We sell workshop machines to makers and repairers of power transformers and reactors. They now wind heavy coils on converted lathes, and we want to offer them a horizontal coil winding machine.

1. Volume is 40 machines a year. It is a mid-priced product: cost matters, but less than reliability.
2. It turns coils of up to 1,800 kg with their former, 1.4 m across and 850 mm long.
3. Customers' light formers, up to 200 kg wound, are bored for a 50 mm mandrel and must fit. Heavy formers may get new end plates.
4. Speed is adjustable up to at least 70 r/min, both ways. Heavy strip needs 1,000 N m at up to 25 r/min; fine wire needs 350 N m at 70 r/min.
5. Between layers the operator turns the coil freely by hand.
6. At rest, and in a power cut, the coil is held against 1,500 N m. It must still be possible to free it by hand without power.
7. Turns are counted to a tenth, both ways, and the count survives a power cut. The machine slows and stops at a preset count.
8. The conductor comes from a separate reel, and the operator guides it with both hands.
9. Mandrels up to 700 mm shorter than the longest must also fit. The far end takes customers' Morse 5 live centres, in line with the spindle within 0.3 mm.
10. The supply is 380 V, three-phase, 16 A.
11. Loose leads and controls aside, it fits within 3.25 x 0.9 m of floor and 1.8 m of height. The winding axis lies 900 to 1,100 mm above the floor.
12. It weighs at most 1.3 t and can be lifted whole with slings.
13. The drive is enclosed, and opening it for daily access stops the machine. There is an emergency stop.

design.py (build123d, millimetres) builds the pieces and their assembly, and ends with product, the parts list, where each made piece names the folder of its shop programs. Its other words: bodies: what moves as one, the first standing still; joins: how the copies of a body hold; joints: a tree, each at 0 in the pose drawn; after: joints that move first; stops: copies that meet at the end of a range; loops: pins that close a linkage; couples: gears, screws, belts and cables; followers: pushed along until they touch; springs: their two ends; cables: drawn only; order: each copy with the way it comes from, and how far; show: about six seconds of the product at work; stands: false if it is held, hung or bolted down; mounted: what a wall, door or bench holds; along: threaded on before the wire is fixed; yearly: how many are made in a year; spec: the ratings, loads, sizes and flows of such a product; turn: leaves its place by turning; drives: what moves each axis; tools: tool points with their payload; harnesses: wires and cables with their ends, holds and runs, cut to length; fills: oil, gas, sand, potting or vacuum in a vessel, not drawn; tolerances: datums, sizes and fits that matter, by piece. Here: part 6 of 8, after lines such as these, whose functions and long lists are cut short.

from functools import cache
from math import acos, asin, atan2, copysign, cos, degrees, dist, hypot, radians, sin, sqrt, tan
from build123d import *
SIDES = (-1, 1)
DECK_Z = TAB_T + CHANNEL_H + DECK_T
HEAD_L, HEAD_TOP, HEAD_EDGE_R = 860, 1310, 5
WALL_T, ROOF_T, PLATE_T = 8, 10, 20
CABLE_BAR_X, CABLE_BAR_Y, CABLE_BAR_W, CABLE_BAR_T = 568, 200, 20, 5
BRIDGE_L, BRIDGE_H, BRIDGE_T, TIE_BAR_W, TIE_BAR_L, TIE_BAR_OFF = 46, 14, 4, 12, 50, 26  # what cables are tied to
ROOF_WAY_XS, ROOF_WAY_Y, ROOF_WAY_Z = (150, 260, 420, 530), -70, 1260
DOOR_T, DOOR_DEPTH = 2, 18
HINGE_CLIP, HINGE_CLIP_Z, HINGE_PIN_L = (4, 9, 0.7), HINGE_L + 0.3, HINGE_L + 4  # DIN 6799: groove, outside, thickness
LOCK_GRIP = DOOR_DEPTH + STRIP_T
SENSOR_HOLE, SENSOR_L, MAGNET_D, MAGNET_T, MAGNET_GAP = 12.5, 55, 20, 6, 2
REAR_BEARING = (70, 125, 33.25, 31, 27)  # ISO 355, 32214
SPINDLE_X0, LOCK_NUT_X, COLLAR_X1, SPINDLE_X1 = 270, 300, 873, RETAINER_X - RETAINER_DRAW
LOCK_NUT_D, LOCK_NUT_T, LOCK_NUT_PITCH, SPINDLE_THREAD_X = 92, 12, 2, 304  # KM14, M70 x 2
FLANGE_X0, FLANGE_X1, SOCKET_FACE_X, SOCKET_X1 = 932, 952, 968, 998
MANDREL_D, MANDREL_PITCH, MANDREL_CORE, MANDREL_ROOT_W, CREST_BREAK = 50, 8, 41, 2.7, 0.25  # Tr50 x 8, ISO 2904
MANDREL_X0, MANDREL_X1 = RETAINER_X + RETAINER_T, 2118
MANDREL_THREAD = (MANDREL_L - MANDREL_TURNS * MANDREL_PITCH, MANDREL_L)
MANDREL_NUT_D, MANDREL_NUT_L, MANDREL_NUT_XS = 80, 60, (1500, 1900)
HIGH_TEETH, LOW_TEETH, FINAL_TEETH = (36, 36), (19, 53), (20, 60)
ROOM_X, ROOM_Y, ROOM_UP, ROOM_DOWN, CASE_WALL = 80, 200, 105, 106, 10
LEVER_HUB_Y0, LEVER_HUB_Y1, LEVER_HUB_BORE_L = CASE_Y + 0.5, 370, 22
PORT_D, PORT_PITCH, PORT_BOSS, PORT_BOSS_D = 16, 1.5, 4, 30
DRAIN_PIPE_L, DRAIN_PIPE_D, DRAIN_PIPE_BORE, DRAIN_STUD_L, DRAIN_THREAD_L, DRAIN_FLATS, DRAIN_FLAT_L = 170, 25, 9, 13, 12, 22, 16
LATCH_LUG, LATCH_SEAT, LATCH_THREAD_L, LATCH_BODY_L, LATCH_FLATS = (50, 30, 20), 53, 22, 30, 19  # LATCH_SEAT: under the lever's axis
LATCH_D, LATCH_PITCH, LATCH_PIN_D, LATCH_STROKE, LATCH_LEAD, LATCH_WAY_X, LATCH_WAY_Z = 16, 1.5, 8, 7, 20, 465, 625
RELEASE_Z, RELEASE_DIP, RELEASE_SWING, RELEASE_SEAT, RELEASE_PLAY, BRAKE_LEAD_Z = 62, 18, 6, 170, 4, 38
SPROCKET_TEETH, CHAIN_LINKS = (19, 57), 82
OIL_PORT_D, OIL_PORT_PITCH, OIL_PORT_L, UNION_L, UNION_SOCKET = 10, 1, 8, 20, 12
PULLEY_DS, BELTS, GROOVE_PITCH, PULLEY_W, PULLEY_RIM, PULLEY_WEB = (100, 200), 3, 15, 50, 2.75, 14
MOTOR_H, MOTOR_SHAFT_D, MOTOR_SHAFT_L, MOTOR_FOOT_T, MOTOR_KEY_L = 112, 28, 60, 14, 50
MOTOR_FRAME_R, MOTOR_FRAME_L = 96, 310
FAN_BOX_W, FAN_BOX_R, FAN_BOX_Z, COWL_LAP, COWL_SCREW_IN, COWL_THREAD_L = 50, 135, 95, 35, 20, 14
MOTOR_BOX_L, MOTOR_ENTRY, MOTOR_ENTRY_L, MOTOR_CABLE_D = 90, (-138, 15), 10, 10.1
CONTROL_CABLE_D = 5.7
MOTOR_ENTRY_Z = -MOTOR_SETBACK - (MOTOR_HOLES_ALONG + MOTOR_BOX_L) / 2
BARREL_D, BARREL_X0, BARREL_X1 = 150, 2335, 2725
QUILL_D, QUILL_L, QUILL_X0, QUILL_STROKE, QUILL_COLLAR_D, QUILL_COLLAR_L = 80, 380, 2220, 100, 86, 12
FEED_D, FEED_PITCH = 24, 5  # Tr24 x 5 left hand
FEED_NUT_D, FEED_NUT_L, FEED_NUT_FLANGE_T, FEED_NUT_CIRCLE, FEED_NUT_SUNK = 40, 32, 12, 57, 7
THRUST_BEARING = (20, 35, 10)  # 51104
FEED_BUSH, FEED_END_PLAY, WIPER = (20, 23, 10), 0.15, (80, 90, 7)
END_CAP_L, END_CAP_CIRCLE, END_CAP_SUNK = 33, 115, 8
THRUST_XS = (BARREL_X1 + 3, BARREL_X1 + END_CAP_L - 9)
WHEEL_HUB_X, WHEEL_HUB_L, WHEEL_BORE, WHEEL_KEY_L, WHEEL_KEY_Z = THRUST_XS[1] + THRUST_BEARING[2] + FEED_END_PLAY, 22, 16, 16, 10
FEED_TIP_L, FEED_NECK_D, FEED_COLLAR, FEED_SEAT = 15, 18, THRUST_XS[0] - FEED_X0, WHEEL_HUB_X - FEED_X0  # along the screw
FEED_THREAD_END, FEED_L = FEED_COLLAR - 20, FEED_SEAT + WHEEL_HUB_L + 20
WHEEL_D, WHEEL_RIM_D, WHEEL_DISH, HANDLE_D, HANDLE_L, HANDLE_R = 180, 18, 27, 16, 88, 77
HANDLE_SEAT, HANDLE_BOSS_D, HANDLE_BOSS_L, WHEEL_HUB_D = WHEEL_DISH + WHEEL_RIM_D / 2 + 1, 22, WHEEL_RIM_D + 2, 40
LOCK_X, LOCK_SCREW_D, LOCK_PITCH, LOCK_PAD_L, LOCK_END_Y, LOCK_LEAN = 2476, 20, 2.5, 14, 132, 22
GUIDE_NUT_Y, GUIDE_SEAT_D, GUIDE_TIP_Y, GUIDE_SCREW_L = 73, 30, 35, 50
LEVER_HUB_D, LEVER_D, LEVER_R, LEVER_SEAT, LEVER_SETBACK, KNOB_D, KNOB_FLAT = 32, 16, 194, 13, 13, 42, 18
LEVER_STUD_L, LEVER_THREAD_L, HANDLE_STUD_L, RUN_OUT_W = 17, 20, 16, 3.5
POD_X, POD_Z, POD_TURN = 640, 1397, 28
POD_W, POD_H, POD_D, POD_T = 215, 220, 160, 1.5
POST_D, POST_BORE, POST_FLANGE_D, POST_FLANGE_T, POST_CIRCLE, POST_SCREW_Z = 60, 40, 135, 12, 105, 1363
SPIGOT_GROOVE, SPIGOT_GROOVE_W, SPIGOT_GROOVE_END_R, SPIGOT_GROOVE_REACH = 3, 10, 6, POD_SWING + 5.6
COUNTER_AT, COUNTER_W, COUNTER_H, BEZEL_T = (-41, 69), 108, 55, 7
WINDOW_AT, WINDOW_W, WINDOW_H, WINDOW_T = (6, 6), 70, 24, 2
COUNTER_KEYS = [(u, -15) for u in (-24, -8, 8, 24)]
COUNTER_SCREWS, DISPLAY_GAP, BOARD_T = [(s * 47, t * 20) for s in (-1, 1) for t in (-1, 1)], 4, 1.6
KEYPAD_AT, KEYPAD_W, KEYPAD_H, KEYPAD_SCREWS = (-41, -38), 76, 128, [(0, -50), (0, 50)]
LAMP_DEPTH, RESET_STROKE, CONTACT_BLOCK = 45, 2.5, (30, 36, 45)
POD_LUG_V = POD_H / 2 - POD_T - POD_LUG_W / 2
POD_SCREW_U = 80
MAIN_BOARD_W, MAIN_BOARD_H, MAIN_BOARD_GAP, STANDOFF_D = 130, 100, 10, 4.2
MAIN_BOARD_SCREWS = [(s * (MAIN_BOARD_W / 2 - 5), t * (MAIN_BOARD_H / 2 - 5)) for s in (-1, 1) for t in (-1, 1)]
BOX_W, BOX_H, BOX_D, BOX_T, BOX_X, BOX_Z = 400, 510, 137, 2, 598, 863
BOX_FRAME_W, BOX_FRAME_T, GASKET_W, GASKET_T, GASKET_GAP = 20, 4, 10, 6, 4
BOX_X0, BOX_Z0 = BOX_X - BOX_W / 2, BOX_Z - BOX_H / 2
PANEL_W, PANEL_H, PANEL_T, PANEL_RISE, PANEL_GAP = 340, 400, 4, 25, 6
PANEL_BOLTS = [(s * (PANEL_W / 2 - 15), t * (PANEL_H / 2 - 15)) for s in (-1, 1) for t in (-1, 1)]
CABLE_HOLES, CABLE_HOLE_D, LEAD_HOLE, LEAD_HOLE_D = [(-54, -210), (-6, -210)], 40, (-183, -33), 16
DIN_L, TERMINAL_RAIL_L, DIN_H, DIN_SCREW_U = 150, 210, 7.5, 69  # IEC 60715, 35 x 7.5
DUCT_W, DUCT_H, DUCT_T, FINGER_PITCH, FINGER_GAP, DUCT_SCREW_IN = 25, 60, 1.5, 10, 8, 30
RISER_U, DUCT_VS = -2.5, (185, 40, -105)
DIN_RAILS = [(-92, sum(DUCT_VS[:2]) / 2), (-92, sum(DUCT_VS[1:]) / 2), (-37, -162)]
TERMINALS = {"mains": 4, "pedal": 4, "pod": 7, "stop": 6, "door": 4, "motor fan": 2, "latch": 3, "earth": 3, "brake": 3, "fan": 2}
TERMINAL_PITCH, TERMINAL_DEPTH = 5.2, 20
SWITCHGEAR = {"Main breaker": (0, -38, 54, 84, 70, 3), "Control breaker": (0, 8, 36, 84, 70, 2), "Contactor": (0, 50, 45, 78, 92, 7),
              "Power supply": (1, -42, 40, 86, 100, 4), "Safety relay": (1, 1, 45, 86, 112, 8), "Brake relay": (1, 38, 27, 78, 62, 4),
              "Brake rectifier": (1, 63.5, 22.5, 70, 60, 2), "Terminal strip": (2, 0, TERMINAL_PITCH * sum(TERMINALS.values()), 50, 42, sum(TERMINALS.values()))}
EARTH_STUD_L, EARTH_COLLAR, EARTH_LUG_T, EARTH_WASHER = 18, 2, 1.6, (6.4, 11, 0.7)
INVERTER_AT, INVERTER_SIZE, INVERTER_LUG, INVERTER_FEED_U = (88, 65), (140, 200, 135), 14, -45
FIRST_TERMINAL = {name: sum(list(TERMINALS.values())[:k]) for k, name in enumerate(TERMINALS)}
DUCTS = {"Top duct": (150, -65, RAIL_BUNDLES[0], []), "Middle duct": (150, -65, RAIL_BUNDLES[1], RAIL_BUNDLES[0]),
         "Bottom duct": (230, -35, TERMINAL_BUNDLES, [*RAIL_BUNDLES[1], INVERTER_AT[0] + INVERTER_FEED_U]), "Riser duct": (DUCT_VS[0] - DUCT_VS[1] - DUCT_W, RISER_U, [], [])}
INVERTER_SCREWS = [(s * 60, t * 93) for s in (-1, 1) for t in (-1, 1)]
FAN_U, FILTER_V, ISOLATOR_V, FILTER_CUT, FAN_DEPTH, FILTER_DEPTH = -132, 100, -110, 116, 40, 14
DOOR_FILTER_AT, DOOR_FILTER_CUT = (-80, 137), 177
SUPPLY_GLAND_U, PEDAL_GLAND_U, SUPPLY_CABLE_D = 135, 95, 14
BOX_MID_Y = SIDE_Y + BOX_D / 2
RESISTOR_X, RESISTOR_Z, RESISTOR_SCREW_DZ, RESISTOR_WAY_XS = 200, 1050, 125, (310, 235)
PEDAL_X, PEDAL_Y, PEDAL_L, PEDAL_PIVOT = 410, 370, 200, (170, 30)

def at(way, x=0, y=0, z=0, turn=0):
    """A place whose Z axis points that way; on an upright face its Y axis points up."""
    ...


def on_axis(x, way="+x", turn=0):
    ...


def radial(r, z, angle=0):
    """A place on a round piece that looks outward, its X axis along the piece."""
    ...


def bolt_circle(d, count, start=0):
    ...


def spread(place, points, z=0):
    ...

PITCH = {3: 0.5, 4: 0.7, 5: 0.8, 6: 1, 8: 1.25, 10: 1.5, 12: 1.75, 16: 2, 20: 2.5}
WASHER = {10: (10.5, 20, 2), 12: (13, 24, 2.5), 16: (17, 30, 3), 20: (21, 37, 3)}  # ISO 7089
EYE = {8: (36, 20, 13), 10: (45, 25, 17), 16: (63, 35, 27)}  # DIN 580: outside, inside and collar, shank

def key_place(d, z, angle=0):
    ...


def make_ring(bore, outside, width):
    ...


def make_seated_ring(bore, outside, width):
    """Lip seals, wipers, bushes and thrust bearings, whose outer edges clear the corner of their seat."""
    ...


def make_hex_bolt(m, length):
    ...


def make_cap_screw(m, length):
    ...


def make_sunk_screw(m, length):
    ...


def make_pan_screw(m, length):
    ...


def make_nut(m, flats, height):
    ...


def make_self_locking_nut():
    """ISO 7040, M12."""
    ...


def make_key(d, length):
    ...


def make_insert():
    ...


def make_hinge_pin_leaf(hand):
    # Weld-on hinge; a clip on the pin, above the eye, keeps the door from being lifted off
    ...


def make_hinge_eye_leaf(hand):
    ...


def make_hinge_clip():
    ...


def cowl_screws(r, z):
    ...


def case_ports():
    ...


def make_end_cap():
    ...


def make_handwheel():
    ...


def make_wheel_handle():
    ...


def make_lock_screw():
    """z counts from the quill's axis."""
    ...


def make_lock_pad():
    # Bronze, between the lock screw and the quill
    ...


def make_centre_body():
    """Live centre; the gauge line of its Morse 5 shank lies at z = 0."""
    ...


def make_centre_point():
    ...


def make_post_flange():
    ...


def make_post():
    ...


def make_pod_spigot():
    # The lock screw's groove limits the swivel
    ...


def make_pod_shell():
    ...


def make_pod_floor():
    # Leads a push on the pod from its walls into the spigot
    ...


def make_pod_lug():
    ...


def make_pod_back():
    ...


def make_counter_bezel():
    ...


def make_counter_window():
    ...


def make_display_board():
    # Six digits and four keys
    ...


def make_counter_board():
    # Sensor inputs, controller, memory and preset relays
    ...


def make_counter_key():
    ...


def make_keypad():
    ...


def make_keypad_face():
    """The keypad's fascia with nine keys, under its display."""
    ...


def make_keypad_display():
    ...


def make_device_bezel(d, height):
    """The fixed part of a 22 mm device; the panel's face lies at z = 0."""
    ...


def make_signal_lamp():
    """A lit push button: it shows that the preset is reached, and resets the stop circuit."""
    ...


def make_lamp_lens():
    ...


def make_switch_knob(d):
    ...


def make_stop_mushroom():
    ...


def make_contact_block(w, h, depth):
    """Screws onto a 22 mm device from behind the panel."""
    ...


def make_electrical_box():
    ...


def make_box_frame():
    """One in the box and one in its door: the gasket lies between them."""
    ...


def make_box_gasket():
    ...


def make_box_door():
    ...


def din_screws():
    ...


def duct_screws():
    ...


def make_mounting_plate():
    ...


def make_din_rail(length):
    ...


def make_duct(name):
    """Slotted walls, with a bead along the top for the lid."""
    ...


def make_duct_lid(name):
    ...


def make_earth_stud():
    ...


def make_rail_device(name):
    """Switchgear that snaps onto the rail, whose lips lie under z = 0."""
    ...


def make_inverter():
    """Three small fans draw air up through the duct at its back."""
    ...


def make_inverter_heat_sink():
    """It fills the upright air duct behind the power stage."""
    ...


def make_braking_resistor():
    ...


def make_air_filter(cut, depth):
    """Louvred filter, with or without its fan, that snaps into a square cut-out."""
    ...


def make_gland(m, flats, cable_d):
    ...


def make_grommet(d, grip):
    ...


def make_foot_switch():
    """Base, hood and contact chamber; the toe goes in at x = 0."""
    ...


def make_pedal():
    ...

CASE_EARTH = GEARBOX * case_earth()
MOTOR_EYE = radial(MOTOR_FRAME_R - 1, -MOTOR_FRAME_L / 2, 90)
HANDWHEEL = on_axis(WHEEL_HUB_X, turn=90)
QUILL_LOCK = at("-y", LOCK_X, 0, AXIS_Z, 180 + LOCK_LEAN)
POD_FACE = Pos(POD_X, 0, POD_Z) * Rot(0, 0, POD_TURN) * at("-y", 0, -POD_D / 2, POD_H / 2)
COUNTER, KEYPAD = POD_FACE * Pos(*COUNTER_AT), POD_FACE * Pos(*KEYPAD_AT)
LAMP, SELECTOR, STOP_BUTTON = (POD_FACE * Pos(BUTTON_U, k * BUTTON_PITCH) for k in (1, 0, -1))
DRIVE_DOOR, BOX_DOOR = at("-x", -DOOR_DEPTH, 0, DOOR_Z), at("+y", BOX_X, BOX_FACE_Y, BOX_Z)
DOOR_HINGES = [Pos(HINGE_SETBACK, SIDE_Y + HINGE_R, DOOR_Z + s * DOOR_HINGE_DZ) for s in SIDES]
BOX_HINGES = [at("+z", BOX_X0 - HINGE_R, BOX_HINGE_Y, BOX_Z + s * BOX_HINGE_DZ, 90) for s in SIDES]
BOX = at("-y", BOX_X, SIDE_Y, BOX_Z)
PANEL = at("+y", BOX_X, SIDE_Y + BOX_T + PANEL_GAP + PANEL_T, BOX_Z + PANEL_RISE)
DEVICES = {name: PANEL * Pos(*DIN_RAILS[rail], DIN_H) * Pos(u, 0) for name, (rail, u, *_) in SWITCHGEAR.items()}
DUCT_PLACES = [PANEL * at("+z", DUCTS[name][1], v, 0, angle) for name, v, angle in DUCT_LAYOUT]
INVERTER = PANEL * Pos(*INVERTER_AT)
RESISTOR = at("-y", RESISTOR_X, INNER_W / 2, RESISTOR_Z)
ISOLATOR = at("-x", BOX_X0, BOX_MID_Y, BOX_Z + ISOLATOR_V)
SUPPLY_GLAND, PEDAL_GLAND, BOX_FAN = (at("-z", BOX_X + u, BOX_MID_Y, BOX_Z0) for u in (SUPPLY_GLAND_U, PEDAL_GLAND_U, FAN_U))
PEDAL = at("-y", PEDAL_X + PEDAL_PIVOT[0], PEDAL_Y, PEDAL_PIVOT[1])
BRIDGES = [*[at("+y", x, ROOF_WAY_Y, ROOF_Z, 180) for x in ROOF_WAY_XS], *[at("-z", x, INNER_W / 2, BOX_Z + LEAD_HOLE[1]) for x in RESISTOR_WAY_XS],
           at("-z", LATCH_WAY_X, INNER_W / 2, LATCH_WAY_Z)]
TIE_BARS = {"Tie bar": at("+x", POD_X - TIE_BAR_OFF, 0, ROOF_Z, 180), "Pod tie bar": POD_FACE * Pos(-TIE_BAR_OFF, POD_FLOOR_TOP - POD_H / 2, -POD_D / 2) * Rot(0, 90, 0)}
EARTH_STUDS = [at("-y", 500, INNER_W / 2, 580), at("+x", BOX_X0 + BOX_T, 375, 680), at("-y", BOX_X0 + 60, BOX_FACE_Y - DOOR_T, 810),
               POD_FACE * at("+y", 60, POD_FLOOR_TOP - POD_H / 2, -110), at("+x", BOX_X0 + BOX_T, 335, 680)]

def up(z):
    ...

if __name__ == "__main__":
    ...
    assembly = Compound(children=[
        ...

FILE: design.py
        *[on_axis(x) * make_seated_ring(*THRUST_BEARING) for x in THRUST_XS],  # Thrust bearing
        on_axis(BARREL_X1) * make_end_cap(),  # End cap-1
        on_axis(THRUST_XS[1] - 0.5, "-x") * make_seated_ring(*FEED_BUSH),  # Feed bush-1
        *[place * make_cap_screw(8, 40) for place in spread(on_axis(BARREL_X1), bolt_circle(END_CAP_CIRCLE, 4, 45), END_CAP_L - END_CAP_SUNK)],  # End cap screw
        HANDWHEEL * make_handwheel(),  # Handwheel-1
        HANDWHEEL * Pos(HANDLE_R, 0, HANDLE_SEAT) * make_wheel_handle(),  # Wheel handle-1
        HANDWHEEL * key_place(WHEEL_BORE, WHEEL_KEY_Z) * make_key(WHEEL_BORE, WHEEL_KEY_L),  # Handwheel key-1
        HANDWHEEL * up(WHEEL_HUB_L) * make_ring(*WASHER[12]),  # Handwheel washer-1
        HANDWHEEL * up(WHEEL_HUB_L + WASHER[12][2]) * make_self_locking_nut(),  # Handwheel nut-1
        QUILL_LOCK * make_lock_screw(),  # Lock screw-1
        QUILL_LOCK * up(QUILL_D / 2) * make_lock_pad(),  # Lock pad-1
        on_axis(QUILL_X0) * make_centre_body(),  # Live centre body-1
        on_axis(QUILL_X0) * make_centre_point(),  # Live centre point-1

        Pos(POD_X, 0, HEAD_TOP) * make_post_flange(),  # Post flange-1
        Pos(POD_X, 0, HEAD_TOP + POST_FLANGE_T) * make_post(),  # Post-1
        *[place * make_sunk_screw(8, 20) for place in spread(Pos(POD_X, 0, HEAD_TOP), bolt_circle(POST_CIRCLE, 4, 45), POST_FLANGE_T)],  # Post screw
        at("+y", POD_X, POST_BORE / 2 - SPIGOT_GROOVE + 20, POST_SCREW_Z) * make_cap_screw(8, 20),  # Pod lock screw-1
        Pos(POD_X, 0, POD_Z) * make_pod_spigot(),  # Pod spigot-1
        POD_FACE * make_pod_shell(),  # Pod shell-1
        at("+z", POD_X, 0, POD_Z + POD_T, POD_TURN) * make_pod_floor(),  # Pod floor-1
        *[POD_FACE * Pos(0, s * POD_LUG_V, POD_T - POD_D) * make_pod_lug() for s in SIDES],  # Pod lug
        POD_FACE * up(-POD_D) * make_pod_back(),  # Pod back-1
        *[POD_FACE * at("-z", s * POD_SCREW_U, t * POD_LUG_V, -POD_D) * make_pan_screw(4, 8) for s in SIDES for t in SIDES],  # Pod screw
        *[place * make_ring(3, STANDOFF_D, MAIN_BOARD_GAP) for place in spread(POD_FACE, MAIN_BOARD_SCREWS, -POD_D)],  # Board standoff
        POD_FACE * up(MAIN_BOARD_GAP - POD_D) * make_counter_board(),  # Counter board-1
        *[place * make_pan_screw(3, 6) for place in spread(POD_FACE, MAIN_BOARD_SCREWS, MAIN_BOARD_GAP + BOARD_T - POD_D)],  # Board screw
        COUNTER * make_counter_bezel(),  # Counter bezel-1
        COUNTER * Pos(*WINDOW_AT, BEZEL_T - WINDOW_T) * make_counter_window(),  # Counter window-1
        *[place * at("-z") * make_insert() for place in spread(COUNTER, COUNTER_SCREWS)],  # Bezel insert
        *[place * make_ring(3.2, 6, DISPLAY_GAP) for place in spread(COUNTER, COUNTER_SCREWS, -POD_T - DISPLAY_GAP)],  # Display spacer
        COUNTER * up(-POD_T - DISPLAY_GAP - BOARD_T) * make_display_board(),  # Display board-1
        *[place * make_pan_screw(3, 10) for place in spread(COUNTER * at("-z"), COUNTER_SCREWS, POD_T + DISPLAY_GAP + BOARD_T)],  # Display screw
        *[place * make_counter_key() for place in spread(COUNTER, COUNTER_KEYS, -POD_T - DISPLAY_GAP)],  # Counter key
        KEYPAD * make_keypad(),  # Keypad-1
        KEYPAD * make_keypad_face(),  # Keypad keys-1
        KEYPAD * make_keypad_display(),  # Keypad display-1
        *[place * make_pan_screw(4, 8) for place in spread(KEYPAD * at("-z"), KEYPAD_SCREWS, POD_T)],  # Keypad screw
        LAMP * make_signal_lamp(),  # Signal lamp-1
        LAMP * make_lamp_lens(),  # Lamp lens-1
        LAMP * up(-POD_T - 8) * make_nut(22, 27, 8),  # Lamp nut-1
        SELECTOR * make_device_bezel(30, 8),  # Selector switch-1
        SELECTOR * make_switch_knob(30),  # Selector knob-1
        STOP_BUTTON * make_device_bezel(30, 8),  # Stop switch-1
        STOP_BUTTON * make_stop_mushroom(),  # Stop mushroom-1
        *[place * up(-POD_T) * make_contact_block(*CONTACT_BLOCK) for place in (SELECTOR, STOP_BUTTON)],  # Contact block

        BOX * make_electrical_box(),  # Electrical box-1
        *[place * make_box_frame() for place in (BOX * up(-BOX_D), BOX_DOOR * up(-DOOR_DEPTH))],  # Box frame
        BOX * up(-BOX_D - GASKET_T) * make_box_gasket(),  # Box gasket-1
        BOX_DOOR * make_box_door(),  # Box door-1
        *[place * make_hinge_pin_leaf(-1) for place in BOX_HINGES],  # Box hinge pin
        *[place * make_hinge_eye_leaf(-1) for place in BOX_HINGES],  # Box hinge eye
        *[place * at("+z", z=HINGE_CLIP_Z, turn=-90) * make_hinge_clip() for place in (*DOOR_HINGES, *BOX_HINGES)],  # Hinge clip
        PANEL * make_mounting_plate(),  # Mounting plate-1
        *[place * make_ring(8.4, 20, PANEL_GAP) for place in spread(PANEL, PANEL_BOLTS, -PANEL_T - PANEL_GAP)],  # Plate spacer
        *[place * make_hex_bolt(8, 20) for place in spread(PANEL, PANEL_BOLTS)],  # Box bolt
        *[place * make_din_rail(DIN_L) for place in spread(PANEL, DIN_RAILS[:2])],  # DIN rail
        PANEL * Pos(*DIN_RAILS[2]) * make_din_rail(TERMINAL_RAIL_L),  # Terminal rail-1
        *[place * make_pan_screw(4, 8) for place in spread(PANEL, din_screws(), 1)],  # DIN rail screw
        DUCT_PLACES[0] * make_duct("Top duct"),  # Top duct-1
        DUCT_PLACES[1] * make_duct("Middle duct"),  # Middle duct-1
        DUCT_PLACES[2] * make_duct("Bottom duct"),  # Bottom duct-1
        *[place * make_duct("Riser duct") for place in DUCT_PLACES[3:]],  # Riser duct
        *[place * up(DUCT_H) * make_duct_lid("Top duct") for place in DUCT_PLACES[:2]],  # Short duct lid
        DUCT_PLACES[2] * up(DUCT_H) * make_duct_lid("Bottom duct"),  # Long duct lid-1
        *[place * up(DUCT_H) * make_duct_lid("Riser duct") for place in DUCT_PLACES[3:]],  # Riser duct lid
        *[place * make_pan_screw(4, 8) for place in spread(PANEL, duct_screws(), DUCT_T)],  # Duct screw
        *[place * make_earth_stud() for place in EARTH_STUDS],  # Earth stud
        *[place * up(EARTH_COLLAR + EARTH_LUG_T) * make_ring(*EARTH_WASHER) for place in EARTH_STUDS],  # Earth washer
        CASE_EARTH * up(EARTH_LUG_T) * make_ring(*EARTH_WASHER),  # Earth washer-6
        *[place * up(EARTH_COLLAR + EARTH_LUG_T + EARTH_WASHER[2]) * make_nut(6, 10, 5.2) for place in EARTH_STUDS],  # Earth nut
        DEVICES["Main breaker"] * make_rail_device("Main breaker"),  # Main breaker-1
        DEVICES["Control breaker"] * make_rail_device("Control breaker"),  # Control breaker-1
        DEVICES["Contactor"] * make_rail_device("Contactor"),  # Contactor-1
        DEVICES["Power supply"] * make_rail_device("Power supply"),  # Power supply-1
        DEVICES["Safety relay"] * make_rail_device("Safety relay"),  # Safety relay-1
        DEVICES["Brake relay"] * make_rail_device("Brake relay"),  # Brake relay-1
        DEVICES["Brake rectifier"] * make_rail_device("Brake rectifier"),  # Brake rectifier-1
        DEVICES["Terminal strip"] * make_rail_device("Terminal strip"),  # Terminal strip-1
        INVERTER * make_inverter(),  # Inverter-1
        INVERTER * make_inverter_heat_sink(),  # Inverter heat sink-1
        *[place * make_pan_screw(4, 8) for place in spread(INVERTER, INVERTER_SCREWS, 3)],  # Inverter screw
        RESISTOR * make_braking_resistor(),  # Braking resistor-1
        *[RESISTOR * Pos(0, s * RESISTOR_SCREW_DZ, 2) * make_pan_screw(5, 10) for s in SIDES],  # Resistor screw
        ISOLATOR * make_device_bezel(60, 8),  # Isolator-1
        ISOLATOR * make_switch_knob(50),  # Isolator knob-1
        ISOLATOR * up(-BOX_T) * make_contact_block(50, 60, 62),  # Isolator contacts-1
        BOX_FAN * make_air_filter(FILTER_CUT, FAN_DEPTH),  # Filter fan-1
        at("-x", BOX_X0, BOX_MID_Y, BOX_Z + FILTER_V) * make_air_filter(FILTER_CUT, FILTER_DEPTH),  # Outlet filter-1
        BOX_DOOR * Pos(*DOOR_FILTER_AT) * make_air_filter(DOOR_FILTER_CUT, FILTER_DEPTH),  # Door filter-1
        SUPPLY_GLAND * make_gland(25, 32, SUPPLY_CABLE_D),  # Supply gland-1
        SUPPLY_GLAND * up(-BOX_T - 5) * make_nut(25, 32, 5),  # Supply gland nut-1
        PEDAL_GLAND * make_gland(16, 22, CONTROL_CABLE_D),  # Pedal gland-1
        PEDAL_GLAND * up(-BOX_T - 5) * make_nut(16, 22, 5),  # Pedal gland nut-1
        *[place * make_grommet(CABLE_HOLE_D, WALL_T + BOX_T) for place in spread(BOX, CABLE_HOLES, -BOX_T)],  # Grommet
        BOX * Pos(*LEAD_HOLE, -BOX_T) * make_grommet(LEAD_HOLE_D, WALL_T + BOX_T),  # Lead grommet-1
        Pos(PEDAL_X, PEDAL_Y) * make_foot_switch(),  # Foot switch-1
        PEDAL * make_pedal(),  # Pedal-1
    ])


# The product

BLUE, WHITE, BLACK, BRIGHT = "#3fb0ec paint", "#f4f4f0 paint", "blackened steel", "zinc steel"
S235, S355, SHEET, C45, ALLOY, GEAR_STEEL = "mild steel S235", "structural steel S355", "steel DC01", "steel C45", "alloy steel 42CrMo4", "case-hardening steel 20MnCr5"
IRON, BRONZE = "cast iron", "bronze CuSn12"
MOTOR_NAME, BRAKE_NAME = "motor IEC 112M-4 B3, 4 kW 380 V 1440 r/min, separately cooled IC 416", "spring-set brake size 18 with hand release, 200 N m, coil 170 V 85 W with varistor"
IDLER_NAME, LATCH_NAME = "idler sprocket 12B-2, 15 teeth, on two sealed ball bearings", "indexing plunger M16 x 1.5, pin 8, with changeover position switch 24 V"
FAN_NAME, INVERTER_NAME = "forced-cooling fan for IEC 112 frames, with its own motor, 24 V 20 W", "inverter 380 V 4 kW 9.5 A with safe torque off"
KEYPAD_NAME, CENTRE_NAME, LOCK_NAME = "inverter keypad 5 V", "heavy live centre MT5, 60 degrees", "quarter-turn lock M22"
LAMP_NAME, SELECTOR_NAME, STOP_NAME = "lit push button 22 mm, one make contact, lamp 24 V 1 W", "selector switch 22 mm, three positions", "emergency stop switch 22 mm, latching"
ISOLATOR_NAME, PEDAL_NAME = "lockable isolator switch drive 22 mm", "hooded foot switch 24 V"
MOTOR_RPM, MOTOR_TORQUE, EFFICIENCY, LOAD_KG, FAN_RPM, FAN_TORQUE = 1440, 26.5, 0.9, 2000, 2400, 0.05
HIGH_RATIO = PULLEY_DS[1] / PULLEY_DS[0] * HIGH_TEETH[1] / HIGH_TEETH[0] * FINAL_TEETH[1] / FINAL_TEETH[0] * SPROCKET_TEETH[1] / SPROCKET_TEETH[0]
LOW_RATIO = HIGH_RATIO * HIGH_TEETH[0] / HIGH_TEETH[1] * LOW_TEETH[1] / LOW_TEETH[0]
# The rated coil's former sits on the socket plate's rim, is drawn to its face and driven by two M16 bolts, and runs on the tail stub,
# with the mandrel taken out. Between the nuts the Tr50 mandrel bears 750 N m of rotating bending, 250 kg at mid-span; the data plate gives both limits.
FORMER_ENDS = (SOCKET_X1 + 100, MANDREL_X1 - 100)  # at rest, the mandrel also bears the rated load this far from its ends, should a heavy former be hung on it by mistake
WHEEL_TURNS = 360 * QUILL_STROKE / FEED_PITCH
LOCK_OPEN, LOCK_OUT, MANDREL_OUT, MANDREL_UP = 120, 9 * 360, 75, 30
QUILL_BACK = {"quill lock": LOCK_OPEN, "handwheel": WHEEL_TURNS}


def made(material, finish, *names, **more):
    return {name: {"folder": name.lower().replace(" ", "_"), "material": material, "finish": finish, **more} for name in names}


def bought(what, *names, **more):
    return {name: {"bought": what, **more} for name in names}


def unit(what, name, material, finish, grams, **more):
    return bought(what, name, material=material, finish=finish, grams=grams, **more)


def thread(male, d, pitch, z0, z1, u=0, v=0):
    return {"male": male, "d": d, "pitch": pitch, "from": [u, v, z0], "to": [u, v, z1]}


def point(place):
    return [round(v, 3) for v in place.position]


def way(place):
    return [round(v, 6) for v in place.z_axis.direction]


def thread_under(place, d, pitch, depth):
    return {"male": False, "d": d, "pitch": pitch, "from": point(place), "to": point(place * up(-depth))}


def lever_thread(z):
    return thread_under(radial(LEVER_SEAT, z, 90), 12, PITCH[12], LEVER_THREAD_L)


def one(*names):
    return [f"{name}-1" for name in names]


def copies(name, last, first=1):
    return [f"{name}-{k}" for k in range(first, last + 1)]


def joined(how, base, *others):
    return [[other, base, how] for other in others]


def joint(name, kind, on, place, limits=None, **more):
    """Moves the body of the same name along or about the place's Z axis."""
    return {"name": name, "type": kind, "on": on, "moves": name, "at": point(place), "axis": way(place), **({"range": limits} if limits else {}), **more}


def stop(name, value, *between):
    return {"joint": name, "at": value, "between": list(between)}


def put(names, side=None, travel=0, **more):
    """side: an axis by name, or a place whose Z axis points the way the pieces come from."""
    step = {"put": [names] if isinstance(names, str) else names, **more}
    return {**step, "from": way(at(side) if isinstance(side, str) else side), "travel": travel} if travel else step


def group(name, *steps):
    return {"group": name, "steps": list(steps)}


def bearing_steps(name, travel):
    return [put([f"{name} bearing inner-{k}", f"{name} bearing outer-{k}"], side, travel) for k, side in ((1, "-x"), (2, "+x"))]


def lock_steps(k, outside, inside):
    return [put([f"Lock housing-{k}", f"Lock insert-{k}"], outside, 40), put(f"Lock nut-{k}", inside, 40), put(f"Lock cam-{k}", inside, 20), put(f"Cam screw-{k}", inside, 20)]


def earth_steps(k, *way_in, **more):
    return [put(f"Earth {kind}-{k}", *way_in, **more) for kind in ("washer", "nut")]



def across(place):
    return [round(v, 6) for v in place.x_axis.direction]


def wire_end(on, place, by="ferrule", **more):
    """The wires leave along the place's Z axis and stand in a row along its X axis."""
    return {"on": on, "by": by, "at": point(place), "out": way(place), "row": across(place), **more}


def edge_of(place, side, u, half_h, depth):
    """On the top (1) or the underside (-1) of a unit that stands on a panel."""
    return place * Pos(u, side * half_h, depth) * Rot(-90 * side, 0, 0)


def device_end(name, side, first=0, ways=None):
    _, _, w, h, _, poles = SWITCHGEAR[name]
    return wire_end(f"{name}-1", edge_of(DEVICES[name], side, (first + (ways or poles) / 2) * w / poles - w / 2, h / 2, TERMINAL_DEPTH), pitch=round(w / poles, 2))


def terminal_end(name, side, skip=0, ways=None):
    return device_end("Terminal strip", side, FIRST_TERMINAL[name] + skip, ways or TERMINALS[name])


def inverter_end(u, depth, by="ferrule", **more):
    return wire_end("Inverter-1", edge_of(INVERTER, -1, u, INVERTER_SIZE[1] / 2 - INVERTER_LUG, depth), by, **more)


def earth_end(k, out):
    return {"on": f"Earth stud-{k}", "by": "ring M6", "at": point(EARTH_STUDS[k - 1] * up(EARTH_COLLAR)), "out": out, "row": way(EARTH_STUDS[k - 1])}


def gland_hold(name, place):
    return {"by": f"{name}-1", "at": point(place * up(10)), "along": way(place)}

def bridge_tie(k, side, d):
    return {"tie": f"Tie bridge-{k}", "at": point(BRIDGES[k - 1] * Pos(0, 0.75 * BRIDGE_H, side * (BRIDGE_T + d) / 2)), "along": across(BRIDGES[k - 1])}


def bar_tie(z, d, along_x=0, along_y=0):
    """On that side of the cable bar."""
    return {"tie": "Cable bar-1", "at": [CABLE_BAR_X + along_x * (CABLE_BAR_W + d) / 2, CABLE_BAR_Y + along_y * (CABLE_BAR_T + d) / 2, z], "along": [0, 0, 1]}


def post_tie(name, d):
    return {"tie": f"{name}-1", "at": point(TIE_BARS[name] * Pos(0, TIE_BAR_L - 6, (BRIDGE_T + d) / 2)), "along": [0, 0, 1]}


def grommet_way(k, u=0, v=0, z=3):
    return point(BOX * Pos(*CABLE_HOLES[k - 1]) * Pos(u, v, z))


def cable(kind, start, end, *cores, **more):
    """cores: net, colour and amps of each, pin to pin."""
    return {"kind": kind, "from": start, "to": end, "cores": [[net, str(k), str(k), colour, amps] for k, (net, colour, amps) in enumerate(cores, 1)], **more}


def phases(suffix, start, end, count=3, amps=11):
    return [[f"L{k}{suffix}", f"{start}.{k}", f"{end}.{k}", "2.5 mm2 black 600 V", amps] for k in range(1, count + 1)]


def chained(net, kind, amps, *pins):
    return [[net, a, b, kind, amps] for a, b in zip(pins, pins[1:])]


def in_ducts(ends, breakouts):
    """The panel's loom. Each breakout has its place on the plate, and the ends and breakouts whose wires gather there."""
    ferrule, cut_corner, slack = 5, 4, 1

    def at_panel(u, v):
        return point(PANEL * Pos(u, v, DIN_H + TERMINAL_DEPTH))

    holds = {name: {"at": at_panel(u, v), "along": [1, 0, 0] if v in DUCT_VS else [0, 0, 1]} for name, (u, v, *_) in breakouts.items()}
    runs = []
    for name, (u, v, *branches) in breakouts.items():
        for branch in branches:
            start, end = {**ends, **holds}[branch]["at"], holds[name]["at"]
            start_u, start_v, _ = (PANEL.inverse() * Pos(*start)).position
            level = v if v in DUCT_VS else min(DUCT_VS, key=lambda duct_v: abs(duct_v - start_v))
            corners = [p for p in (at_panel(start_u, level), at_panel(u, level)) if p not in (start, end) and abs(u - start_u) > FINGER_PITCH]
            if branch.startswith("isolator"):
                corners = [at_panel(BOTTOM_DUCT_END, level)]
            length = sum(dist(a, b) for a, b in zip([start, *corners], [*corners, end])) - ferrule * (branch in ends) - cut_corner * len(corners)
            duct = {} if branch in ends else {"in": DUCT_COPIES[DUCT_VS.index(v) if v in DUCT_VS else 3 if start_v > DUCT_VS[1] + 1 else 4]}
            runs.append({"via": [branch, round(length + slack), *corners, name], "dressed": True, **duct})
    return {"ends": ends, "holds": holds, "runs": runs}


DUCT_COPIES, DUCT_LIDS = [*one(*DUCTS), "Riser duct-2"], [*copies("Short duct lid", 2), "Long duct lid-1", *copies("Riser duct lid", 2)]
BOTTOM_DUCT_END = DUCTS["Bottom duct"][1] + DUCTS["Bottom duct"][0] / 2
AC_WIRE, DC_WIRE, EARTH = "0.75 mm2 red 600 V", "0.75 mm2 blue 600 V", "green-yellow"
POD_WIRES = {"terminals": [("+24V", "counter.1", "red", 0.3), ("GND", "counter.2", "blue", 0.3), ("RUN", "counter.3", "white", 0.02), ("FWD", "selector.1", "brown", 0.01),
                           ("REV", "selector.3", "grey", 0.01), ("SLOW", "counter.5", "black", 0.01), ("PE", "earth.1", EARTH, 0)],
             "stop terminals": [("S11", "stop.1", "orange", 0.05), ("STOP1", "stop.2", "orange", 0.05), ("S21", "stop.3", "violet", 0.05), ("STOP2", "stop.4", "violet", 0.05),
                                ("IDLE", "reset.1", "yellow", 0.02), ("RESET", "reset.2", "yellow", 0.02)]}
# The supply cable hangs from the box, lies across the deck and drops to the floor in front
ON_DECK = DECK_Z + SUPPLY_CABLE_D / 2 + 0.5
SUPPLY_WAY = [[745, 355, 400], [800, 350, 230], [870, 300, 155], [880, 220, ON_DECK], [875, 55, ON_DECK], [890, -135, ON_DECK], [950, -285, ON_DECK + 2], [970, -365, 100]]
# The foot switch's lead reaches the operator's place; stowed, it lies in a loop behind the bed
PEDAL_WAY = [[695, 360, 400], [700, 420, 120], *[[x, y, CONTROL_CABLE_D / 2 + 0.5] for x, y in ((800, 432), (1600, 432), (1640, 400), (1600, 368), (760, 368))]]
# The interlock's cable passes round the cable bar and the end of the first bridge
INTERLOCK_WAY = [[CABLE_BAR_X - 30, CABLE_BAR_Y + 5, 1220], [CABLE_BAR_X - 30, CABLE_BAR_Y - 50, ROOF_WAY_Z], [CABLE_BAR_X + 20, ROOF_WAY_Y - 10, ROOF_WAY_Z]]
POD_REAR = POD_FACE * at("-z")
DEVICE_THREAD, COLLAR_THREAD = [thread(True, 22, 1, 0, -20)], [thread(False, 22, 1, 0, -20)]
SENSOR_THREAD = [thread(True, 12, 1, 0, 5 - SENSOR_L)]
OIL_PORT_THREAD = [thread(True, OIL_PORT_D, OIL_PORT_PITCH, 0, -OIL_PORT_L)]

product = {
    "name": "Horizontal transformer coil winding machine, 2 t",
    "yearly": 40,
    "pieces": {
        **made(S235, BLUE, "Anchor tab", "Front channel", "Rear channel", "Bed rib", "Bed end", "Deck", "Headstock pad", "Guide rail", "Slot stop",
               "Headstock floor", "Front wall", "Rear wall", "Spindle wall", "Bulkhead", "Roof", "Eye boss", "Boss rib", "Gearbox bearer",
               "Hinge jamb", "Lock jamb", "Door head", "Jack block", "Cable bar", "Tie bridge", "Tie bar", "Bolt pocket", "Flap", "Motor plate", "Tailstock foot", "Column",
               "Gusset"),
        **made(S355, BLUE, "Front boss", "Rear boss"),
        **made(S355, BLUE, "Barrel", threads=[{"male": False, "d": LOCK_SCREW_D, "pitch": LOCK_PITCH, "from": [-BARREL_D / 2, 0, LOCK_X - BARREL_X0],
                                               "to": [4 - QUILL_D / 2 - LOCK_PAD_L, 0, LOCK_X - BARREL_X0]}]),
        **made(SHEET, BLUE, "Drive door"),
        **made(SHEET, WHITE, "Pod shell", "Pod back", "Electrical box", "Box frame", "Box door"),
        **made(S235, WHITE, "Pod lug", "Pod spigot"),
        **made(S235, WHITE, "Pod tie bar", folder="tie_bar"),  # powder-coated with the pod, where the other is painted
        **made(S235, "black paint", "Post", "Post flange", "Lifting tube"),
        **made(S235, BRIGHT, "Count disc", "Sensor plate", "Sensor post"),
        **made(S235, "steel", "Shift crank"),
        **made(S355, "steel", "Shift shaft"),
        **made(S235, "steel", "Layshaft spacer", "Output spacer"),
        **made(S235, BRIGHT, "Mounting plate"),
        **made("aluminium 5052-H32", "aluminium", "Data plate"),
        **made("aluminium 5052-H32", "#e0481c paint", "Warning plate"),
        **made(C45, BLACK, "Tail stub", "T nut", "Guide key", "Front cap", "Rear cap", "Drive flange", "Flange retainer", "Socket plate", "End cap", "Quill",
               "Spindle sprocket", "Drive sprocket", "Sprocket washer", "Pulley washer", "Input washer",
               "Input cap", "Input seal cap", "Layshaft cap", "Output cap", "Output seal cap"),
        **made(C45, "steel", "Seal sleeve", "Fork rail"),
        **made(ALLOY, "steel", "Spindle", threads=[thread(True, REAR_BEARING[0], LOCK_NUT_PITCH, SPINDLE_X0, SPINDLE_THREAD_X)]),
        **made(ALLOY, "steel", "Input shaft", "Output shaft"),
        **made(GEAR_STEEL, "steel", "Sliding gear", "Layshaft", "High wheel", "Low wheel", "Output wheel"),
        **made(IRON, "grey paint", "Gear case", threads=[thread_under(case_ports()[1], PORT_D, PORT_PITCH, CASE_WALL + PORT_BOSS)]),
        **made(IRON, "grey paint", "Gear cover"),
        **made(IRON, BLACK, "Motor pulley", "Gearbox pulley"),
        **made(BRONZE, "bronze", "Shift fork", "Lock pad"),
        **made(ALLOY, BLACK, "Mandrel", threads=[thread(True, MANDREL_D, MANDREL_PITCH, *MANDREL_THREAD)]),
        **made(C45, BLACK, "Mandrel nut", threads=[thread(False, MANDREL_D, MANDREL_PITCH, 0, MANDREL_NUT_L)]),
        **made(C45, BLACK, "Gear lever hub", threads=[lever_thread(LEVER_HUB_Y1 - LEVER_HUB_Y0 - LEVER_SETBACK)]),
        **made(C45, BLACK, "Lock screw", threads=[lever_thread(LOCK_END_Y - LEVER_SETBACK), thread(True, LOCK_SCREW_D, LOCK_PITCH, QUILL_D / 2 + LOCK_PAD_L, BARREL_D / 2 - 2)]),
        **made(C45, BLACK, "Lever", threads=[thread(True, 12, PITCH[12], LEVER_SEAT - LEVER_STUD_L, LEVER_SEAT),
                                             thread(True, 12, PITCH[12], LEVER_R - KNOB_FLAT, LEVER_R - KNOB_FLAT + LEVER_STUD_L)]),
        **made(C45, "steel", "Feed screw", threads=[thread(True, FEED_D, FEED_PITCH, FEED_TIP_L, FEED_THREAD_END), thread(True, 12, PITCH[12], FEED_SEAT + WHEEL_HUB_L, FEED_L)]),
        **made(BRONZE, "bronze", "Feed nut", threads=[thread(False, FEED_D, FEED_PITCH, -FEED_NUT_L, FEED_NUT_FLANGE_T)]),
        **made(IRON, "chrome", "Handwheel", threads=[thread(False, 8, PITCH[8], HANDLE_SEAT, HANDLE_SEAT - WHEEL_RIM_D, HANDLE_R)]),
        **made(C45, "chrome", "Wheel handle", threads=[thread(True, 8, PITCH[8], 0, -HANDLE_STUD_L)]),
        **made("ABS", "black plastic", "Counter bezel"),
        **made("acrylic", "#d4142a plastic", "Counter window"),
        **made("FR4", "green plastic", "Counter board", "Display board"),
        **made("foam", "black rubber", "Box gasket"),
        **made("card", "card", "Input gasket", "Layshaft gasket", "Output gasket"),  # oil-proof gasket paper
        **made(S235, BLUE, "Hatch cover", "Hatch strip", "Oiler lug"),
        **made(SHEET, "grey paint", "Drip tray"),
        **made("copper", "copper", "Oil pipe"),
        **made(S235, WHITE, "Pod floor"),
        **made(S235, BLUE, "Deck edge", "Gearbox ledge", "Idler bar", "Sling lug", "Latch lug"),
        **made(IRON, "grey paint", "Brake housing"),
        **made(S235, BRIGHT, "Drain pipe", threads=[thread(True, PORT_D, PORT_PITCH, -RUN_OUT_W, -DRAIN_STUD_L),
                                                    thread(False, PORT_D, PORT_PITCH, DRAIN_PIPE_L, DRAIN_PIPE_L - DRAIN_THREAD_L)]),
        **made(S235, BLUE, "Top hatch cover"),

        **unit(MOTOR_NAME, "Motor case", IRON, "#4d6b82 paint", 40000,
               threads=[thread(False, 20, 1.5, MOTOR_ENTRY_Z, MOTOR_ENTRY_Z + MOTOR_ENTRY_L, *MOTOR_ENTRY), thread_under(MOTOR_EYE, 8, PITCH[8], EYE[8][2] + 2),
                        *[thread_under(place, 5, PITCH[5], COWL_THREAD_L) for place in cowl_screws(MOTOR_FRAME_R, COWL_SCREW_IN - MOTOR_FRAME_L)]]),
        **unit(MOTOR_NAME, "Motor shaft", C45, "steel", 2600, threads=[thread(False, 10, PITCH[10], MOTOR_SHAFT_L, MOTOR_SHAFT_L - 22)]),
        **unit(BRAKE_NAME, "Brake body", S235, "black paint", 17500),
        **unit(BRAKE_NAME, "Brake disc", S235, "steel", 1800),
        **unit(BRAKE_NAME, "Brake yoke", C45, BRIGHT, 500, threads=[thread_under(at("+x", RELEASE_SEAT), 12, PITCH[12], LEVER_THREAD_L)]),
        **unit(FAN_NAME, "Motor fan", "PP", "black plastic", 150),
        **unit(FAN_NAME, "Fan motor", "aluminium A380", "black paint", 700),
        **unit(FAN_NAME, "Fan cowl", SHEET, "#4d6b82 paint", 1300, threads=[thread_under(radial(FAN_BOX_R, FAN_BOX_Z, 180), 16, 1.5, MOTOR_ENTRY_L)]),
        **unit("V-belt SPA 1232", "V belt", "rubber", "black rubber", 150),
        **unit(f"roller chain 12B-2, {CHAIN_LINKS} links", "Chain", C45, BLACK, 3600),
        **unit(IDLER_NAME, "Idler sprocket", C45, BLACK, 1100),
        **unit(IDLER_NAME, "Idler sleeve", C45, "steel", 230),
        **unit(LATCH_NAME, "Latch body", C45, BLACK, 85, threads=[thread(True, LATCH_D, LATCH_PITCH, 0, -LATCH_THREAD_L)]),
        **unit(LATCH_NAME, "Latch pin", C45, BLACK, 95),
        **unit("taper roller bearing 32216", "Front bearing cup", "bearing steel 100Cr6", "steel", 650),
        **unit("taper roller bearing 32216", "Front bearing cone", "bearing steel 100Cr6", "steel", 1450),
        **unit("taper roller bearing 32214", "Rear bearing cup", "bearing steel 100Cr6", "steel", 520),
        **unit("taper roller bearing 32214", "Rear bearing cone", "bearing steel 100Cr6", "steel", 1120),
        **bought("BEARING 6305", "Input bearing inner", "Input bearing outer"),
        **bought("BEARING 6207", "Layshaft bearing inner", "Layshaft bearing outer"),
        **bought("BEARING 6209", "Output bearing inner", "Output bearing outer"),
        **unit("thrust ball bearing 51104", "Thrust bearing", "bearing steel 100Cr6", "steel", 40),
        **unit("wrapped plain bush 20 x 23 x 10", "Feed bush", "phosphor bronze", "bronze", 9),
        **unit("rod wiper in a steel case 80 x 90 x 7", "Quill wiper", "rubber NBR", "black rubber", 30),
        **unit("shaft seal 100 x 125 x 12", "Front seal", "rubber NBR", "black rubber", 90),
        **unit("shaft seal 90 x 110 x 12", "Rear seal", "rubber NBR", "black rubber", 70),
        **unit("shaft seal 25 x 40 x 7", "Input seal", "rubber NBR", "black rubber", 8),
        **unit("shaft seal 35 x 47 x 7", "Layshaft seal", "rubber NBR", "black rubber", 10),
        **unit("shaft seal 45 x 62 x 8", "Output seal", "rubber NBR", "black rubber", 20),
        **bought("ORING 12x2", "Shift seal"),
        **unit(CENTRE_NAME, "Live centre body", ALLOY, "chrome", 3800),
        **unit(CENTRE_NAME, "Live centre point", "bearing steel 100Cr6", "chrome", 800),
        **unit("lock nut KM14", "Spindle nut", C45, "steel", 240, threads=[thread(False, REAR_BEARING[0], LOCK_NUT_PITCH, 0, LOCK_NUT_T)]),
        # Rated 700 kg, it lifts the headstock alone; the whole machine is slung on bars through the bed
        **unit("eye bolt DIN 580 M16", "Eye bolt", S235, BRIGHT, 280, threads=[thread(True, 16, PITCH[16], 0, -EYE[16][2])]),
        **unit("eye bolt DIN 580 M10", "Gearbox eye bolt", S235, BRIGHT, 110, threads=[thread(True, 10, PITCH[10], 0, -EYE[10][2])]),
        **unit("eye bolt DIN 580 M8", "Motor eye bolt", S235, BRIGHT, 60, threads=[thread(True, 8, PITCH[8], 0, -EYE[8][2])]),
        **unit("sight-feed drip oiler 70 ml, M10 x 1", "Drip oiler", "brass C360", "brass", 190, threads=OIL_PORT_THREAD),
        **unit("compression union M10 x 1 for tube 6", "Pipe union", "brass C360", "brass", 24, threads=OIL_PORT_THREAD),
        **unit("ball knob 42, M12", "Ball knob", "bakelite", "black plastic", 50, threads=[thread(False, 12, PITCH[12], -KNOB_FLAT, 21 - KNOB_FLAT)]),
        **unit("shoulder screw DIN 923 M6", "Flap screw", S235, BLUE, 7, threads=[thread(True, 6, PITCH[6], 0, -8)]),
        **unit("grease nipple M6", "Grease nipple", S235, BRIGHT, 3, threads=[thread(True, 6, PITCH[6], 0, -5.5)]),
        **unit("dog point set screw ISO 4028 M16 x 50", "Guide screw", ALLOY, BLACK, 65, threads=[thread(True, 16, PITCH[16], 0, 8 - GUIDE_SCREW_L)]),
        **unit("oil sight glass M16 x 1.5", "Sight glass", "brass C360", "brass", 25, threads=[thread(True, 16, 1.5, 0, -10)]),
        **unit("magnetic drain plug M16 x 1.5", "Drain plug", S235, BRIGHT, 40, threads=[thread(True, 16, 1.5, 0, -10)]),
        **unit("filler breather M16 x 1.5", "Breather", "brass C360", "brass", 50, threads=[thread(True, 16, 1.5, 0, -10)]),
        **unit("sealing cap DIN 443 16", "Rail plug", SHEET, BRIGHT, 3),
        **unit("compression spring 1.25 x 8 x 22", "Detent spring", "spring steel", "steel", 2),
        **bought("BALL 8", "Detent ball"),
        **unit("parallel key DIN 6885 A 22 x 14 x 56", "Flange key", C45, "steel", 124),
        **unit("parallel key DIN 6885 A 20 x 12 x 70", "Spindle sprocket key", C45, "steel", 124),
        **unit("parallel key DIN 6885 A 14 x 9 x 56", "Output wheel key", C45, "steel", 52),
        **unit("parallel key DIN 6885 A 12 x 8 x 63", "Drive sprocket key", C45, "steel", 46),
        **unit("parallel key DIN 6885 A 12 x 8 x 45", "Layshaft key", C45, "steel", 32),
        **unit("parallel key DIN 6885 A 8 x 7 x 45", "Brake key", C45, "steel", 19),
        **unit("parallel key DIN 6885 A 6 x 6 x 40", "Gearbox pulley key", C45, "steel", 11),
        **unit("parallel key DIN 6885 A 8 x 7 x 50", "Motor key", C45, "steel", 21),
        **unit("parallel key DIN 6885 A 5 x 5 x 16", "Handwheel key", C45, "steel", 3),
        **bought("ISO4017 M16x45", "Headstock bolt", finish=BLACK),
        **bought("ISO4017 M12x30", "Gearbox bolt", "Sprocket bolt"),
        **bought("ISO4017 M12x40", "Motor plate bolt"),
        **bought("ISO4017 M12x90", "Chain jack screw"),
        **bought("ISO4017 M20x100", "Idler bolt"),
        **bought("ISO4017 M12x110", "Jack screw"),
        **bought("ISO4017 M10x25", "Pulley bolt"),
        **bought("ISO4017 M10x35", "Motor bolt", "Stub bolt"),
        **bought("ISO4017 M8x25", "Gear cap bolt", "Input bolt"),
        **bought("ISO4017 M8x20", "Box bolt"),
        **bought("ISO4762 M16x45", "Foot bolt", finish=BLACK),
        **unit("low head cap screw DIN 7984 M12 x 25", "Socket plate screw", ALLOY, BLACK, 31, threads=[thread(True, 12, PITCH[12], 0, -25)]),
        **bought("ISO4762 M12x50", "Mandrel clamp screw", finish=BLACK),
        **bought("ISO4762 M10x25", "Spindle cap screw", finish=BRIGHT),
        **bought("ISO4762 M10x60", "Case screw"),
        **bought("ISO4762 M8x100", "Sensor post screw", "Brake screw"),
        **bought("ISO4762 M8x40", "End cap screw", finish=BLACK),
        **bought("ISO4762 M8x20", "Pod lock screw", finish=BLACK),
        **bought("ISO4762 M6x25", "Slot stop screw"),
        **bought("ISO4762 M6x16", "Count disc screw", "Guide key screw", "Feed nut screw"),
        **bought("ISO4762 M6x12", "Drip tray screw", "Top hatch screw", "Earth screw"),
        **bought("ISO10642 M16x40", "Retainer screw"),
        **bought("ISO10642 M8x20", "Post screw", finish=BLACK),
        **bought("ISO10642 M8x16", "Hatch screw"),
        **bought("ISO4026 M10x20", "Sprocket set screw"),
        **bought("ISO4026 M10x10", "Detent screw"),
        **bought("ISO4026 M6x12", "Rail set screw"),
        **bought("ISO7045 M5x25", "Cowl screw"),
        **bought("ISO7045 M5x10", "Cam screw", "Resistor screw"),
        **bought("ISO7045 M4x8", "Data plate screw", "Pod screw", "Keypad screw", "DIN rail screw", "Duct screw", "Inverter screw", "Magnet screw"),
        **bought("ISO7045 M3x10", "Display screw"),
        **bought("ISO7045 M3x6", "Board screw"),
        **bought("ISO4032 M20", "Idler nut"),
        **bought("ISO4032 M12", "Jack nut", "Chain jack nut"),
        **bought("ISO7040 M12", "Handwheel nut"),
        **bought("ISO4035 M16", "Guide screw nut", finish=BLACK),
        **bought("ISO4035 M12x1", "Sensor nut", "Interlock nut"),  # with this fine pitch they are ISO 8675
        **bought("ISO7089 M20", "Idler washer"),
        **bought("ISO7089 M16", "Headstock washer", "Foot washer"),
        **bought("ISO7089 M12", "Gearbox washer", "Motor plate washer", "Handwheel washer"),
        **bought("ISO7089 M10", "Motor washer"),
        **unit("spring lock washer DIN 127 B 12", "Sprocket lock washer", "spring steel", BLACK, 4),
        **unit("spring lock washer DIN 127 B 10", "Pulley lock washer", "spring steel", BLACK, 2.5),
        **unit("spring lock washer DIN 127 B 8", "Input lock washer", "spring steel", BLACK, 1.6),
        **bought("ISO2338 12x32", "Headstock dowel"),
        **bought("ISO2338 12x30", "Socket dowel"),
        **bought("ISO2338 8x24", "Case dowel"),
        **bought("ISO2338 12x22", "Crank pin"),
        **bought("ISO2338 8x20", "Crank stop"),
        **unit("slotted pin ISO 8752 6 x 32", "Lever hub pin", "spring steel", BLACK, 4.5),
        **bought("STANDOFF M3x10", "Board standoff"),
        **bought("INSERT M3x4", "Bezel insert"),
        **unit("spacer 3.2 x 6 x 4", "Display spacer", "PA6", "white plastic", 0.1),
        **unit("spacer 8.4 x 20 x 6", "Plate spacer", S235, BRIGHT, 12),
        **bought("weld-on hinge 70 with grooved pin, right hand", "Door hinge pin", "Door hinge eye", material=S235, finish=BLUE, grams=30),
        **bought("weld-on hinge 70 with grooved pin, left hand", "Box hinge pin", "Box hinge eye", material=S235, finish=WHITE, grams=30),
        **bought("DIN6799 4", "Hinge clip"),
        **unit(LOCK_NAME, "Lock housing", "zinc", "chrome", 35, threads=[thread(True, 22, 1.5, 0, -18)]),
        **unit(LOCK_NAME, "Lock insert", "zinc", "chrome", 40, threads=[thread(False, 5, PITCH[5], -LOCK_GRIP - 3, 9 - LOCK_GRIP)]),
        **unit("thin nut M22 x 1.5", "Lock nut", S235, BRIGHT, 10, threads=[thread(False, 22, 1.5, 0, 5)]),
        **unit("lock tongue 45", "Lock cam", S235, BRIGHT, 30),

        **unit("inductive sensor M12 24 V PNP", "Count sensor", "brass C360", "chrome", 30, threads=SENSOR_THREAD),
        **unit("magnetic safety switch M12, two dry reed contacts, 24 V", "Door interlock", "brass C360", "yellow plastic", 30, threads=SENSOR_THREAD),
        **unit("actuator 20 x 6 for the magnetic safety switch", "Interlock magnet", "PA6", "yellow plastic", 6, threads=[thread(False, 4, PITCH[4], 0, MAGNET_T)]),
        **unit("tact switch 6 x 6 x 14", "Counter key", "PA6", "dark grey plastic", 0.4),
        **unit(KEYPAD_NAME, "Keypad", "ABS", "#20262c plastic", 90, threads=[thread(False, 4, PITCH[4], 0, 8, *p) for p in KEYPAD_SCREWS]),
        **unit(KEYPAD_NAME, "Keypad keys", "ABS", "#aebcc8 plastic", 15),
        **unit(KEYPAD_NAME, "Keypad display", "PC", "#6a1436 plastic", 5),
        **unit(LAMP_NAME, "Signal lamp", "PC", "#d2552a plastic", 22, threads=DEVICE_THREAD),
        **unit(LAMP_NAME, "Lamp lens", "PC", "#ffd23c plastic", 4),
        **unit("panel nut M22 x 1", "Lamp nut", "PA6", "black plastic", 2, threads=[thread(False, 22, 1, 0, 8)]),
        **unit(SELECTOR_NAME, "Selector switch", "PA6", "black plastic", 15, threads=DEVICE_THREAD),
        **unit(SELECTOR_NAME, "Selector knob", "PA6", "dark grey plastic", 8),
        **unit(STOP_NAME, "Stop switch", "PA6", "#d42a38 plastic", 15, threads=DEVICE_THREAD),
        **unit(STOP_NAME, "Stop mushroom", "PA6", "#d42a38 plastic", 20),
        **unit("collar and contact block for 22 mm devices, two make and two break contacts, 24 V 3 A", "Contact block", "PA6 V0", "dark grey plastic", 30, threads=COLLAR_THREAD),
        **unit(ISOLATOR_NAME, "Isolator", "PA6 V0", "yellow plastic", 35, threads=DEVICE_THREAD),
        **unit(ISOLATOR_NAME, "Isolator knob", "PA6 V0", "red plastic", 20),
        **unit("isolator contact block, three poles, 400 V 25 A", "Isolator contacts", "PA6 V0", "dark grey plastic", 150, threads=COLLAR_THREAD),
        **unit("top-hat rail 35 x 7.5 x 150", "DIN rail", "galvanised steel DX51D", BRIGHT, 60),
        **unit("top-hat rail 35 x 7.5 x 210", "Terminal rail", "galvanised steel DX51D", BRIGHT, 83),
